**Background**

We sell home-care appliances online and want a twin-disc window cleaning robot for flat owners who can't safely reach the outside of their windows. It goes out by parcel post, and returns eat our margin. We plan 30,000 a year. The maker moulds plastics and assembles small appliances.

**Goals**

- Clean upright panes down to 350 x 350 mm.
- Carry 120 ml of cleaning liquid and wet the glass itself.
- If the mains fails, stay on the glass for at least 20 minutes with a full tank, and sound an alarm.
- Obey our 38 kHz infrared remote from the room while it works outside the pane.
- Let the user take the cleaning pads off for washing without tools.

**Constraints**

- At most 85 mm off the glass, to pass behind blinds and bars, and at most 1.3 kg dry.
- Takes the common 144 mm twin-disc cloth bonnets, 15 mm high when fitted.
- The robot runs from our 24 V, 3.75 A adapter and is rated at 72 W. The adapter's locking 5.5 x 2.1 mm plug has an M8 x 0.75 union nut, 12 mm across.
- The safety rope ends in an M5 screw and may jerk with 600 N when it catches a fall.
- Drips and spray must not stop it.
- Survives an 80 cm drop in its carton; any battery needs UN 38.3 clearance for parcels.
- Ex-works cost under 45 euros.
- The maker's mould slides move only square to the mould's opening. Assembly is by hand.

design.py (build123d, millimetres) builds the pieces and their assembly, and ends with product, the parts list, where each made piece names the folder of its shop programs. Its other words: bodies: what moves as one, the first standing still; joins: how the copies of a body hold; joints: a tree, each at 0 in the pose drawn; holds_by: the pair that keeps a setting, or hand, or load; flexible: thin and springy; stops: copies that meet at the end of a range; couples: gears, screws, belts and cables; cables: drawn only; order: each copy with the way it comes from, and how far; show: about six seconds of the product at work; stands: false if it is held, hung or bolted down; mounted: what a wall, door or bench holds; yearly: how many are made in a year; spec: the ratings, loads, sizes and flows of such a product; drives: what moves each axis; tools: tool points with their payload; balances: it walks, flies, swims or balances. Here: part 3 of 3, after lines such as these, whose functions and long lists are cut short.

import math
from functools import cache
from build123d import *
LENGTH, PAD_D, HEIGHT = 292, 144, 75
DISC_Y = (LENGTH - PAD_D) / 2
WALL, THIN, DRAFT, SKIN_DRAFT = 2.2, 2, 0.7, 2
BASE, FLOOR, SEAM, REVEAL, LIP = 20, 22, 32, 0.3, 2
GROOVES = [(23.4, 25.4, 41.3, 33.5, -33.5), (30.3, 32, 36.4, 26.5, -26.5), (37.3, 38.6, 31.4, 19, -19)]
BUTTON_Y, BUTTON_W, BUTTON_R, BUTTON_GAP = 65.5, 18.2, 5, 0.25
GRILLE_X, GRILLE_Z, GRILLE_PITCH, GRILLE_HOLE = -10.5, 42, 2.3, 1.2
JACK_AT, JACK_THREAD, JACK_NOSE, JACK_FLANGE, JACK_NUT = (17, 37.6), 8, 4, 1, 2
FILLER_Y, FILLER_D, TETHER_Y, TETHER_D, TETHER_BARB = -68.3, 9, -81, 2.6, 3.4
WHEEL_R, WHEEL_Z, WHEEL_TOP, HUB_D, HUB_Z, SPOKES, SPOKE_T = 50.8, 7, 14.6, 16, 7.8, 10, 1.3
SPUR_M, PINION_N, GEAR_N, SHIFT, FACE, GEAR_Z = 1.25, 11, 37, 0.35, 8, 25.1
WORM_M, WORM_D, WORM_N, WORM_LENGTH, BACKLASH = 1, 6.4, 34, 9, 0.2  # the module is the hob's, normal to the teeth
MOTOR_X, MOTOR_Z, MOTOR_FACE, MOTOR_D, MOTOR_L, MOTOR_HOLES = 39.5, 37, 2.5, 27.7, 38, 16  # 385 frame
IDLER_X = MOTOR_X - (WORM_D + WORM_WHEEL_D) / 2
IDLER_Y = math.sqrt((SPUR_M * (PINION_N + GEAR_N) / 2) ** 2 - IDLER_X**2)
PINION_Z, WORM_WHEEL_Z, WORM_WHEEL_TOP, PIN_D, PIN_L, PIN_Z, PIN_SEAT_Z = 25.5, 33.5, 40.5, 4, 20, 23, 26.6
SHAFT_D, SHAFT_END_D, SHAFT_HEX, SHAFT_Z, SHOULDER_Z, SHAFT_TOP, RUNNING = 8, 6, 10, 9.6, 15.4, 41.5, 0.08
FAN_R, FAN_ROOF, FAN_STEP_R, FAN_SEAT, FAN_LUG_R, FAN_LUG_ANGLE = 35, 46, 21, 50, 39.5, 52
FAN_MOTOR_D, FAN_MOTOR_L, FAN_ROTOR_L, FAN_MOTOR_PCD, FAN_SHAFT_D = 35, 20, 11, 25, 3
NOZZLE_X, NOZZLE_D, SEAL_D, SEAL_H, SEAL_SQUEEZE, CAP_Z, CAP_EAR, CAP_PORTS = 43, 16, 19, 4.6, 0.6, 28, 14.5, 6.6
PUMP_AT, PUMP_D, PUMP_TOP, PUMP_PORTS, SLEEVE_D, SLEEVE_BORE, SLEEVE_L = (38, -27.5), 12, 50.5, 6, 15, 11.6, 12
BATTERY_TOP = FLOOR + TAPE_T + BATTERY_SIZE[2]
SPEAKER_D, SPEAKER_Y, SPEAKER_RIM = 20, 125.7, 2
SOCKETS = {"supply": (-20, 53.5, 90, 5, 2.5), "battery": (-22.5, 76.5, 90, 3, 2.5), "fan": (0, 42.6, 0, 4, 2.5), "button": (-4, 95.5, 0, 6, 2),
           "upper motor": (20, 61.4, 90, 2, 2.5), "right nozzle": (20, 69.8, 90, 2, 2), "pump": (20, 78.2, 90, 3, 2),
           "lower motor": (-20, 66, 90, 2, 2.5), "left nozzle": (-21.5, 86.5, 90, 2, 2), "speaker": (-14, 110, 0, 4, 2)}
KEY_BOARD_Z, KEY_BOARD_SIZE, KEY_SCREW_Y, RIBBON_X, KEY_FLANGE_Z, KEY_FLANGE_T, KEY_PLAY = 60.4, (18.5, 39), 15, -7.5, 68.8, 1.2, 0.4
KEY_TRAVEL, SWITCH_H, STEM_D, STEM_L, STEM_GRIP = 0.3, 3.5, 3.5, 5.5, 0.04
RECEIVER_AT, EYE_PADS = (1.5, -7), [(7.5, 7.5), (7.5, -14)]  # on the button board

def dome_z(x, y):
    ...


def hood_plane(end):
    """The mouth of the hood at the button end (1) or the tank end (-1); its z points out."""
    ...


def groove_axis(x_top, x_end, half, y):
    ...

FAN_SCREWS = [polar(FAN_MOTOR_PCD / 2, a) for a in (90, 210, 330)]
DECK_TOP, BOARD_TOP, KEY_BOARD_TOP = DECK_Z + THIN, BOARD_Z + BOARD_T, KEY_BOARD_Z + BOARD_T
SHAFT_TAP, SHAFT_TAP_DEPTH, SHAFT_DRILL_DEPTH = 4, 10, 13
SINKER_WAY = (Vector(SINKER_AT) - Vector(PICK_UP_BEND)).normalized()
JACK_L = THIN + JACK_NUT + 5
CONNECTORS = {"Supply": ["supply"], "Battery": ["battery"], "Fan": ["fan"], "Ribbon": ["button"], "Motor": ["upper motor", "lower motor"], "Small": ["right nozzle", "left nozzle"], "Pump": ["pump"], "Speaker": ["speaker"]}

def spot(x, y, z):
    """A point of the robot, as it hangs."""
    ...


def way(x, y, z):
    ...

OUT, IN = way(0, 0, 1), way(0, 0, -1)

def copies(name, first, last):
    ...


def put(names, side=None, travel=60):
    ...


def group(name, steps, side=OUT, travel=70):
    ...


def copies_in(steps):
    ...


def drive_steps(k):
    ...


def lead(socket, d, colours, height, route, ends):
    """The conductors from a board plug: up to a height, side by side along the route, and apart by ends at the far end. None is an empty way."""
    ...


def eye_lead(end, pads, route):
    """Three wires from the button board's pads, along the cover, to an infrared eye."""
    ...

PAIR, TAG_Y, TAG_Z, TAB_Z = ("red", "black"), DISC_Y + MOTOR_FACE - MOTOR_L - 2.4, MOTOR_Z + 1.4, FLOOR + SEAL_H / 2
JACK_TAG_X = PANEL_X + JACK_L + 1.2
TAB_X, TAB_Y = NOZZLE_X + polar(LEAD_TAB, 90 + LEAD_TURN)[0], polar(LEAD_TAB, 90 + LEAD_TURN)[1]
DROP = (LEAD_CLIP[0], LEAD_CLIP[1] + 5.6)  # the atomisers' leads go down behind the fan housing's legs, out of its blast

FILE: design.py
# Rails
#   VIN   24 V from the outside adapter, 3.75 A at most: supply socket, two AWG 22 wires a pole, XH header, 4 A fuse
#         at most: fan 1.88 A + both discs 1.69 A + 0.17 A for the 5 V rail = 3.74 A; wiping, 2.9 A (70 W)
#   VBAT  14.8 V, 750 mAh pack with protection and thermistor: three AWG 22 wires, XH header, a MOSFET that the controller holds in
#         a CN3704 charges it to 16.8 V at 0.3 A while the robot rests; the controller measures it, and won't start under 15.6 V
#   VM    the higher of VIN and VBAT through two Schottky diodes: fan, motor bridges and the 5 V converter
#         on the battery the discs stop, and the fan takes 27 W for 23 minutes: 25000 rpm, 2800 Pa, 21 N of friction against 12.5 N of weight
#   +5V   1 A, step-down from VM: pump, atomisers, amplifier;  +3V3  0.5 A from +5V: controller and sensors
# Loads and inputs
#   fan motor, 45 W: wound for 12 V, its own driver holds the speed and limits the intake; VM, ground, PWM and tacho on four AWG 22 wires, XH header
#   disc motors: a DRV8870 bridge each, over its own and a common shunt, which limit both at 0.84 A (rated) or one alone at 1.37 A (peak); AWG 24 pair, XH header; its bridge holds the disc that sticks
#   atomisers, 110 kHz: a MOSFET and a tapped step-up choke each, pair, PH header;  pump, 0.15 A: MOSFET and diode, pair, PH header
#   speaker, 1 W: bridge amplifier, pair, PH header;  pressure sensor and gyroscope: on the board's I2C bus
#   button, status lamps and three infrared receivers: six-way ribbon, PH header; the button stops both bridges, and held for 3 s the fan too
# The ribbon lies in a loop, so that the cover lifts 90 mm with it plugged in
# Each soldered end has a heat-shrink sleeve or a bead of glue as its relief; the wires are drawn without them
CABLES = [
    *lead("supply", 1.3, ("red", "red", None, "black", "black"), 64.4, [(-33, 49, 63.6), (-30, JACK_AT[0], 61), (JACK_TAG_X, JACK_AT[0], 60), (JACK_TAG_X, *JACK_AT)], (0, 1.3, 0)),
    *lead("battery", 1.3, ("red", "white", "black"), 64.7, [(-48.2, 76.5, 55), (-48.2, 76.5, BATTERY_TOP)], (0, 1.5, 0)),
    *lead("fan", 1.3, ("red", "black", "blue", "yellow"), 64.5, [(0, 28, 64.5), (0, FAN_MOTOR_D / 2 - 0.1, 64.5)], (1.5, 0, 0)),
    *lead("upper motor", 1.2, PAIR, 64, [(37, 60, 59.5), (38, 50, 53.5), (MOTOR_X, TAG_Y, 51), (MOTOR_X, TAG_Y, TAG_Z)], (18, 0, 0)),
    *lead("lower motor", 1.2, PAIR, 64.8, [(-29.5, 66, 60.5), (-29, 50, 55), (-29, 20, 55), (-36, -18, 55), (-MOTOR_X, -TAG_Y, 50), (-MOTOR_X, -TAG_Y, TAG_Z)], (-18, 0, 0)),
    *lead("right nozzle", 0.9, PAIR, 62.4, [(29, 69.8, 58), (30, 55, 55), (*DROP, 55), (*DROP, TAB_Z), (TAB_X - 3.2, TAB_Y + 3.8, TAB_Z), (TAB_X, TAB_Y, TAB_Z)], (1.1, 0.9, 0)),
    *lead("left nozzle", 0.9, PAIR, 62.4, [(-32.5, 86.5, 57), (-33, 70, 54), (-DROP[0], DROP[1], 54), (-DROP[0], DROP[1], TAB_Z), (3.2 - TAB_X, TAB_Y + 3.8, TAB_Z), (-TAB_X, TAB_Y, TAB_Z)], (-1.1, 0.9, 0)),
    *lead("pump", 0.9, ("red", None, "black"), 61.2, [(42, 78.2, 57), (42, 44, 57), (MOTOR_X, 30, 56), (PUMP_AT[0], -15, 55), (PUMP_AT[0], -15, 45), (PUMP_AT[0], PUMP_AT[1] + PUMP_D / 2 + 0.4, 45)], (1.2, 0, 0)),
    *lead("speaker", 0.9, ("red", None, None, "black"), 61.5, [(GRILLE_X, 117.5, 61.5), (GRILLE_X, 117.5, 49.5), (GRILLE_X, SPEAKER_Y - SPEAKER_RIM, 49.5)], (6, 0, 0)),
    *lead("button", 0.9, ("red", "black", *["white"] * 4), 61, [(-4, 105.5, 61), (-37, 102, 58), (-36, 86, 61), (-34, BUTTON_Y, 63.8), (RIBBON_X, BUTTON_Y, 65.4), (RIBBON_X, BUTTON_Y, KEY_BOARD_TOP)], (0, -2, 0)),
    *eye_lead(1, EYE_PADS[0], [(30, BUTTON_Y + EYE_PADS[0][1], 64.5), (45, 66, 61), (46.5, 50, 54.5)]),
    *eye_lead(-1, EYE_PADS[1], [(36, BUTTON_Y + EYE_PADS[1][1], 64.8), (46.8, 28, 57), (46.8, -28, 57), (48.5, -41, 50)]),
]


def made(name, material, finish):
    return {"folder": name.lower().replace(" ", "_"), "material": material, "finish": finish}


def bought(name, finish, material, grams, **more):
    return {"bought": name, "finish": finish, "material": material, "grams": grams, **more}


def tapped(d, pitch, start, end):
    return {"male": False, "d": d, "pitch": pitch, "from": list(start), "to": list(end)}


# Tank and button are smoke-tinted clear ABS, and the button passes the lamps' light and the remote's infrared; both are drawn opaque
# Both boards are lacquered against damp, which their programs leave out
MADE = {
    "Chassis": ("PC-ABS V0", "#1d1d1f plastic"), "Cover": ("ABS", "#1d1d1f plastic"), "Button": ("ABS", "#232325 plastic"),
    "Tank shell": ("ABS", "#4c4d50 plastic"), "Tank tub": ("ABS", "#4c4d50 plastic"), "Filler plug": ("silicone", "#1a1a1b plastic"), "Rope anchor": ("brass C360", "nickel"), "Bezel": ("brass C360", "nickel"),
    "Gear case": ("PA6-GF30", "black plastic"), "Gear lid": ("PA6-GF30", "black plastic"), "Flanged bush": ("sintered bronze", "bronze"), "Plain bush": ("sintered bronze", "bronze"),
    "Output shaft": ("stainless steel 303", "stainless steel"), "Output gear": ("PA6-GF30", "#e6dfc8 plastic"), "Worm wheel": ("acetal (POM)", "white plastic"), "Worm": ("brass C360", "brass"),
    "Motor plate": ("galvanised steel DX51D", "zinc steel"), "Wheel": ("ABS", "black plastic"), "Cloth ring": ("ABS", "black plastic"), "Cloth": ("fabric", "#949494 fabric"),
    "Wheel seal": ("foam", "dark grey foam"), "Seal film": ("PTFE", "white plastic"), "Ring gasket": ("foam", "dark grey foam"), "Battery pad": ("foam", "dark grey foam"), "Coupling": ("silicone", "#dfe6e8 plastic"),
    "Duct gasket": ("foam", "dark grey foam"), "Duct cover": ("ABS", "black plastic"), "Fan housing": ("PA6-GF30", "black plastic"), "Impeller": ("PA6-GF30", "#d8d4c8 plastic"), "Impeller shroud": ("PA6-GF30", "#d8d4c8 plastic"),
    "Atomiser seal": ("silicone", "white plastic"), "Nozzle cap": ("PP", "white plastic"), "Pump sleeve": ("silicone", "grey plastic"), "Battery tape": ("foam", "dark grey foam"),
    "Main board": ("FR4", "green"), "Button board": ("FR4", "green"),
}
DISC_MOTOR, SWITCH = "brushed DC motor RS-385, 24 V 20 W, 8000 rpm, knurled shaft", "tactile switch 6 x 6 x 9, 12 V 50 mA"
FAN_MOTOR = "brushless fan motor 35 x 20, ventilated, with speed-regulating driver, 12 to 24 V 45 W, 30000 rpm"
HOSES = {"Feed hose": 1.7, "Pump hose": 0.7, "Cross hose": 1.4, "Return hose": 1.5, "Pressure hose": 0.6}
HEADERS = [name for kind, names in CONNECTORS.items() for name in copies(f"{kind} header", 1, len(names))]
PLUGS = [name.replace("header", "plug") for name in HEADERS]
# The M2.5, M3 and M4 screws carry a locking patch, which their names leave out
SCREWS = {"Motor screw": "ISO7045 M2.5x4", "Fan motor screw": "ISO7045 M3x6", "Wheel screw": "ISO7045 M4x10", "Fan screw": "TAPPING 2.9x13",
          **dict.fromkeys(("Lid screw", "Cover screw", "Tank screw"), "TAPPING 2.9x9.5"), **dict.fromkeys(("Drive screw", "Cap screw", "Board screw", "Button board screw"), "TAPPING 2.9x8")}
DISCS = [(1, "upper", 1), (2, "lower", -1)]
LINKS = {
    **{f"{name} disc": [f"{p}-{k}" for p in ("Output shaft", "Output gear", "Shaft clip", "Wheel", "Wheel screw", "Cloth ring", "Ring gasket", "Cloth", "Hem elastic")] for k, name, s in DISCS},
    **{f"{name} worm wheel": [f"Worm wheel-{k}"] for k, name, s in DISCS},
    **{f"{name} rotor": [f"Disc motor rotor-{k}", f"Worm-{k}", f"Worm bearing inner ring-{k}", f"Worm clip-{k}"] for k, name, s in DISCS},
    "fan": ["Fan motor rotor-1", "Impeller-1", "Impeller shroud-1"],
    "button": ["Button-1", "Switch stem-1"],
}
ORDER = [
    put("Chassis-1"), {"put": ["Rope anchor-1"], "path": [way(13, 0, 0), way(0, 0, 30)]},
    *drive_steps(1), *drive_steps(2), put(copies("Drive screw", 1, 6), IN, 20),
    *[step for k in (1, 2) for step in group(f"nozzle {k}", [put(f"Atomiser seal-{k}"), put(f"Atomiser-{k}", OUT, 8)])],
    put(copies("Nozzle cap", 1, 2), OUT), put(copies("Cap screw", 1, 4), OUT), put("Supply socket-1", way(-1, 0, 0), 20), {"put": ["Socket nut-1"], "path": [way(10, 0, 0), way(0, 0, 30)]},
    put("Battery tape-1", OUT), put("Battery-1", OUT), put("Battery pad-1", OUT), *group("pump", [put("Pump-1"), put("Pump sleeve-1", IN, 20)]),
    *group("duct", [put("Duct cover-1"), put("Duct gasket-1", IN, 10)]),
    # The welded impeller is balanced in two planes, by milling its bead and its shroud's rim, and trimmed to grade G6.3 on the running motor
    *group("fan", [put("Fan housing-1"), put(["Fan motor stator-1", "Fan motor rotor-1"], OUT, 25), put(copies("Fan motor screw", 1, 3), IN, 25),
                   *group("impeller", [put("Impeller-1"), put("Impeller shroud-1", IN, 10)], IN, 25)]),
    put(copies("Fan screw", 1, 4), OUT),
    *group("feed", [put("Elbow-1"), put("Coupling-1", OUT, 10), put("Feed hose-1", way(1, 0, 0), 10)]), put(["Pump hose-1", "Cross hose-1"], OUT),
    *group("return", [put("Elbow-2"), put("Coupling-2", OUT, 10), put("Return hose-1", way(0, 1, 0), 10)]),
    *group("main board", [put("Main board-1"), put(HEADERS + ["Pressure sensor-1"], OUT, 15)]), put(copies("Board screw", 1, 4), OUT),
    put("Speaker-1", OUT), put("Pressure hose-1", OUT),
    # The ribbon's plug belongs to the cover, and goes in while that is held above the chassis
    put(PLUGS, OUT, 30),
    *group("cover", [put("Cover-1"), *[step for k, name, s in DISCS for step in group(f"{name} eye", [put(f"Bezel-{k}"), put(f"Infrared eye-{k}", way(*-hood_plane(s).z_dir), 10)], way(*hood_plane(s).z_dir), 15)],
                     *group("key", [put("Button board-1"), put(["Switch body-1", "Switch stem-1"], OUT, 15), put("Button-1", OUT, 15)], IN, 50), put(copies("Button board screw", 1, 2), IN, 45)]),
    put(copies("Cover screw", 1, 6), IN, 30),
    *group("tank", [put("Tank tub-1"), *group("pick-up", [put("Pick-up hose-1"), put("Sinker-1", way(*SINKER_WAY), 10)], OUT, 30), put("Tank shell-1", OUT, 35)]),
    put(copies("Tank screw", 1, 2), IN, 25), put("Filler plug-1", OUT, 15),
    put(copies("Wheel seal", 1, 2), IN, 15), put(copies("Seal film", 1, 2), IN, 15), put(copies("Wheel", 1, 2), IN, 15), put(copies("Wheel screw", 1, 2), IN, 20),
    *[step for k, name, s in DISCS for step in group(f"{name} pad", [put(f"Cloth ring-{k}"), put(f"Ring gasket-{k}", OUT, 15),
                                                                     *group(f"{name} bonnet", [put(f"Cloth-{k}"), put(f"Hem elastic-{k}", OUT, 10)], IN, 25)], IN, 25)],
]

product = {
    "name": "Twin-disc window cleaning robot",
    "yearly": 30000,
    "pieces": {
        **{name: made(name, *how) for name, how in MADE.items()},
        "Output shaft": {**made("Output shaft", *MADE["Output shaft"]), "threads": [tapped(SHAFT_TAP, 0.7, (0, 0, SHAFT_Z), (0, 0, SHAFT_Z + SHAFT_TAP_DEPTH))]},
        "Seal film": {**made("Seal film", *MADE["Seal film"]), "flexible": True},
        **{name: {"bought": size} for name, size in SCREWS.items()},
        "Gear pin": {"bought": "ISO2338 4x20"},
        "Shaft clip": {"bought": "DIN6799 5"},
        "Worm clip": {"bought": "DIN6799 1.9"},
        "Drive seal": {"bought": "ORING 16x1.5"},
        "Worm bearing inner ring": {"bought": "BEARING 683"},
        "Worm bearing outer ring": {"bought": "BEARING 683"},

        "Disc motor can": bought(DISC_MOTOR, "zinc steel", "steel", 48, threads=[tapped(2.5, 0.45, (side * MOTOR_HOLES / 2, 0, 0), (side * MOTOR_HOLES / 2, 0, -4)) for side in (1, -1)]),
        "Disc motor rotor": bought(DISC_MOTOR, "steel", "steel", 24),
        "Fan motor stator": bought(FAN_MOTOR, "zinc steel", "steel", 62, threads=[tapped(3, 0.5, (x, y, 0), (x, y, 5.5)) for x, y in FAN_SCREWS]),
        "Fan motor rotor": bought(FAN_MOTOR, "steel", "steel", 19),
        "Atomiser": bought("ultrasonic mesh atomiser 16 mm, 110 kHz 1.5 W", "stainless steel", "stainless steel 316", 1),
        "Pump": bought("micro diaphragm water pump 12 mm, 5 V 0.7 W", "white plastic", "PP", 11),
        "Elbow": bought("barbed elbow for 2 to 2.5 mm tube", "white plastic", "PP", 0.2),
        "Sinker": bought("weighted tank pick-up for 2 mm tube", "stainless steel", "stainless steel 304", 5),
        "Pick-up hose": bought("silicone tube 2 x 3.5", "#dfe6e8 plastic", "silicone", 0.3, flexible=True),
        "Hem elastic": bought("braided elastic 4 mm, sewn to a loop of 250 mm", "#949494 fabric", "rubber", 1, flexible=True),
        "Infrared eye": bought("infrared receiver 38 kHz in a 5 mm round case, 3.3 V", "black plastic", "PC", 0.3),
        **{name: bought("silicone tube 2 x 4", "#dfe6e8 plastic", "silicone", grams, flexible=True) for name, grams in HOSES.items()},
        "Battery": bought("lithium-ion pack 4S 14.8 V 750 mAh with protection and thermistor", "#1457c8 plastic", "lithium-ion", 70),
        "Speaker": bought("speaker 20 mm, 8 ohm 1 W", "black plastic", "steel", 3),
        "Supply socket": bought("locking DC panel socket 5.5 x 2.1, 24 V 5 A, M8 x 0.75", "nickel", "brass", 4, threads=[{**tapped(JACK_THREAD, 0.75, (0, 0, 0), (0, 0, 4 - JACK_L)), "male": True}]),
        "Socket nut": bought("panel nut M8 x 0.75", "nickel", "brass", 0.6, threads=[tapped(JACK_THREAD, 0.75, (0, 0, 0), (0, 0, JACK_NUT))]),
        "Pressure sensor": bought("gauge pressure sensor XGZP6859D, -10 to 0 kPa, 3.3 V", "black plastic", "PPS", 0.5),
        "Switch body": bought(SWITCH, "black plastic", "PA6", 0.3),
        "Switch stem": bought(SWITCH, "black plastic", "PA6", 0.1),
        **{f"{kind} {part}": bought(f"JST {'XH' if SOCKETS[name][4] > 2 else 'PH'} {SOCKETS[name][3]}-way {part}", "white plastic", "PA6", 0.3) for kind, (name, *_) in CONNECTORS.items() for part in ("header", "plug")},
    },
    # The discs take turns to stick to the pane while the body swings about them; here the upper one always does
    "bodies": {**LINKS, "body": [name for name in copies_in(ORDER) if not any(name in names for names in LINKS.values())]},
    "joins": [
        # Bushes and gear pin also lie between shoulders, and can't work out
        *[[f"{a}-{k}", f"{b}-{k}", how] for k in (1, 2) for a, b, how in (
            ("Flanged bush", "Gear case", "press"), ("Plain bush", "Gear lid", "press"), ("Gear pin", "Gear case", "press"), ("Gear pin", "Gear lid", "press"), ("Worm", "Disc motor rotor", "press"),
            ("Worm bearing inner ring", "Worm", "press"), ("Output gear", "Output shaft", "press"), ("Cloth ring", "Wheel", "snap"), ("Ring gasket", "Cloth ring", "glue"),
            ("Hem elastic", "Cloth", "sew"), ("Hem elastic", "Cloth ring", "press"), ("Infrared eye", "Bezel", "glue"), ("Coupling", "Elbow", "press"))],
        *[[f"{a}-{k}", b, how] for k in (1, 2) for a, b, how in (("Wheel seal", "Chassis-1", "glue"), ("Bezel", "Cover-1", "glue"), ("Coupling", "Tank tub-1", "press"))],
        # The welds are ultrasonic, and their energy ridges are drawn as melted; the foams are self-adhesive
        ["Impeller-1", "Fan motor rotor-1", "press"], ["Impeller shroud-1", "Impeller-1", "weld"], ["Duct gasket-1", "Duct cover-1", "glue"],
        ["Tank shell-1", "Tank tub-1", "weld"], ["Filler plug-1", "Tank shell-1", "press"], ["Rope anchor-1", "Chassis-1", "press"], ["Button-1", "Switch stem-1", "press"],
        ["Battery tape-1", "Chassis-1", "glue"], ["Battery-1", "Battery tape-1", "glue"], ["Battery pad-1", "Battery-1", "glue"], ["Pump sleeve-1", "Chassis-1", "press"], ["Pump-1", "Pump sleeve-1", "press"],
        # The water runs round: from the sinker through the pump, the right and the left cap, and back into the vented tank
        *[[f"{a}-1", b, "press"] for a, ends in (("Pick-up hose", ("Sinker-1", "Tank tub-1")), ("Feed hose", ("Elbow-1", "Pump-1")), ("Pump hose", ("Pump-1", "Nozzle cap-1")), ("Cross hose", ("Nozzle cap-1", "Nozzle cap-2")),
                                                 ("Return hose", ("Nozzle cap-2", "Elbow-2")), ("Pressure hose", ("Duct cover-1", "Pressure sensor-1"))) for b in ends],
        *[[part, "Main board-1", "solder"] for part in HEADERS + ["Pressure sensor-1"]], ["Switch body-1", "Button board-1", "solder"],
        # A plug is held by its contacts and the bumps of its friction lock
        *[[plug, header, "press"] for plug, header in zip(PLUGS, HEADERS)],
    ],
    "joints": [
        {"name": "upper disc", "type": "hinge", "on": "upper disc", "moves": "body", "at": spot(0, DISC_Y, BASE), "axis": IN},
        {"name": "lower disc", "type": "hinge", "on": "body", "moves": "lower disc", "at": spot(0, -DISC_Y, BASE), "axis": OUT},
        *[{"name": f"{name} worm wheel", "type": "hinge", "on": "body", "moves": f"{name} worm wheel", "at": spot(s * IDLER_X, s * (DISC_Y + IDLER_Y), WORM_WHEEL_Z), "axis": OUT} for k, name, s in DISCS],
        *[{"name": f"{name} rotor", "type": "hinge", "on": "body", "moves": f"{name} rotor", "at": spot(s * MOTOR_X, s * (DISC_Y + MOTOR_FACE), MOTOR_Z), "axis": way(0, s, 0)} for k, name, s in DISCS],
        {"name": "fan", "type": "hinge", "on": "body", "moves": "fan", "at": spot(0, 0, FAN_SEAT), "axis": IN},
        {"name": "button", "type": "slide", "on": "body", "moves": "button", "at": spot(0, BUTTON_Y, KEY_FLANGE_Z), "axis": IN, "range": [0, KEY_TRAVEL], "holds_by": ["Switch stem-1", "Switch body-1"]},
    ],
    # The switch's own spring brings the button back, and its own stop ends the way
    "stops": [{"joint": "button", "at": KEY_TRAVEL, "between": ["Switch stem-1", "Switch body-1"]}],
    "couples": [
        *[{"follows": f"{name} worm wheel", "drive": f"{name} disc", "ratio": -GEAR_N / PINION_N, "between": [f"Worm wheel-{k}", f"Output gear-{k}"]} for k, name, s in DISCS],
        *[{"follows": f"{name} rotor", "drive": f"{name} worm wheel", "ratio": -WORM_N, "between": [f"Worm-{k}", f"Worm wheel-{k}"]} for k, name, s in DISCS],
    ],
    # Discs: 22 mN m from the motor at 0.84 A, times 114.4, at 60% efficiency greased; 1.37 A give the peak. Wiping damp glass takes 1.1 N m, dry glass 1.75, the seal 0.06
    # Fan: a 60 mm impeller at 30000 rpm gives 4000 Pa
    "drives": [
        *[{"joint": f"{name} disc", "by": [f"Disc motor can-{k}", f"Disc motor rotor-{k}"], "rated": 1.5, "peak": 2.4, "speed": 420} for k, name, s in DISCS],
        {"joint": "fan", "by": ["Fan motor stator-1", "Fan motor rotor-1"], "rated": 0.012, "peak": 0.024, "speed": 180000},
    ],
    "tools": [{"on": "Tank tub-1", "at": spot(0, -95, 54), "payload_kg": 0.12}],
    # It walks on a pane and is held there by suction and the cloths' friction, not by a fixing
    "balances": True,
    "stands": False,
    "mounted": ["Cloth-1"],
    "cables": CABLES,
    "order": ORDER,
    "show": [
        {"move": {"button": KEY_TRAVEL}, "seconds": 0.3}, {"move": {"button": 0}, "seconds": 0.2},
        {"light": True, "seconds": 0.2}, {"move": {"fan": 1440}, "seconds": 0.6, "steady": True},
        {"move": {"fan": 2880, "upper disc": 35, "lower disc": 300}, "seconds": 1},
        {"move": {"fan": 5040, "upper disc": -35, "lower disc": -300}, "seconds": 1.6},
        {"move": {"fan": 7200, "upper disc": 35, "lower disc": 300}, "seconds": 1.6},
        {"move": {"fan": 8640, "upper disc": 0, "lower disc": 0}, "seconds": 1},
    ],
    "spec": {
        "size": [PAD_D, HEIGHT, LENGTH], "grams": 1150, "volts": 24, "watts": 72,
        "mates": [["Rope anchor-1", "M5"]],
        # The rope catches the filled robot after a short fall
        "loads": [{"on": "Rope anchor-1", "newtons": 600, "way": way(0, 1, 0)}, *({"joint": f"{name} disc", "newton_metres": 2.4} for k, name, s in DISCS)],
        # The air is drawn at 0.04 bar under the room's pressure. The water's open loop stays under 0.02 bar; its parts bear the 0.2 of a blocked pump
        "flows": [
            *({"of": "air", "bar": 0.04, "in": spot(0, s * (DISC_Y - 30), WHEEL_Z), "out": spot(*groove_axis(*GROOVES[0][:3], 0), dome_z(GROOVES[0][0], 0) - WALL)} for k, name, s in DISCS),
            *({"of": "water", "bar": 0.2, "in": spot(0, FILLER_Y, 58), "out": spot(side * NOZZLE_X, 0, CAP_Z - 1), "bore": 1} for side in (1, -1)),
        ],
    },
}
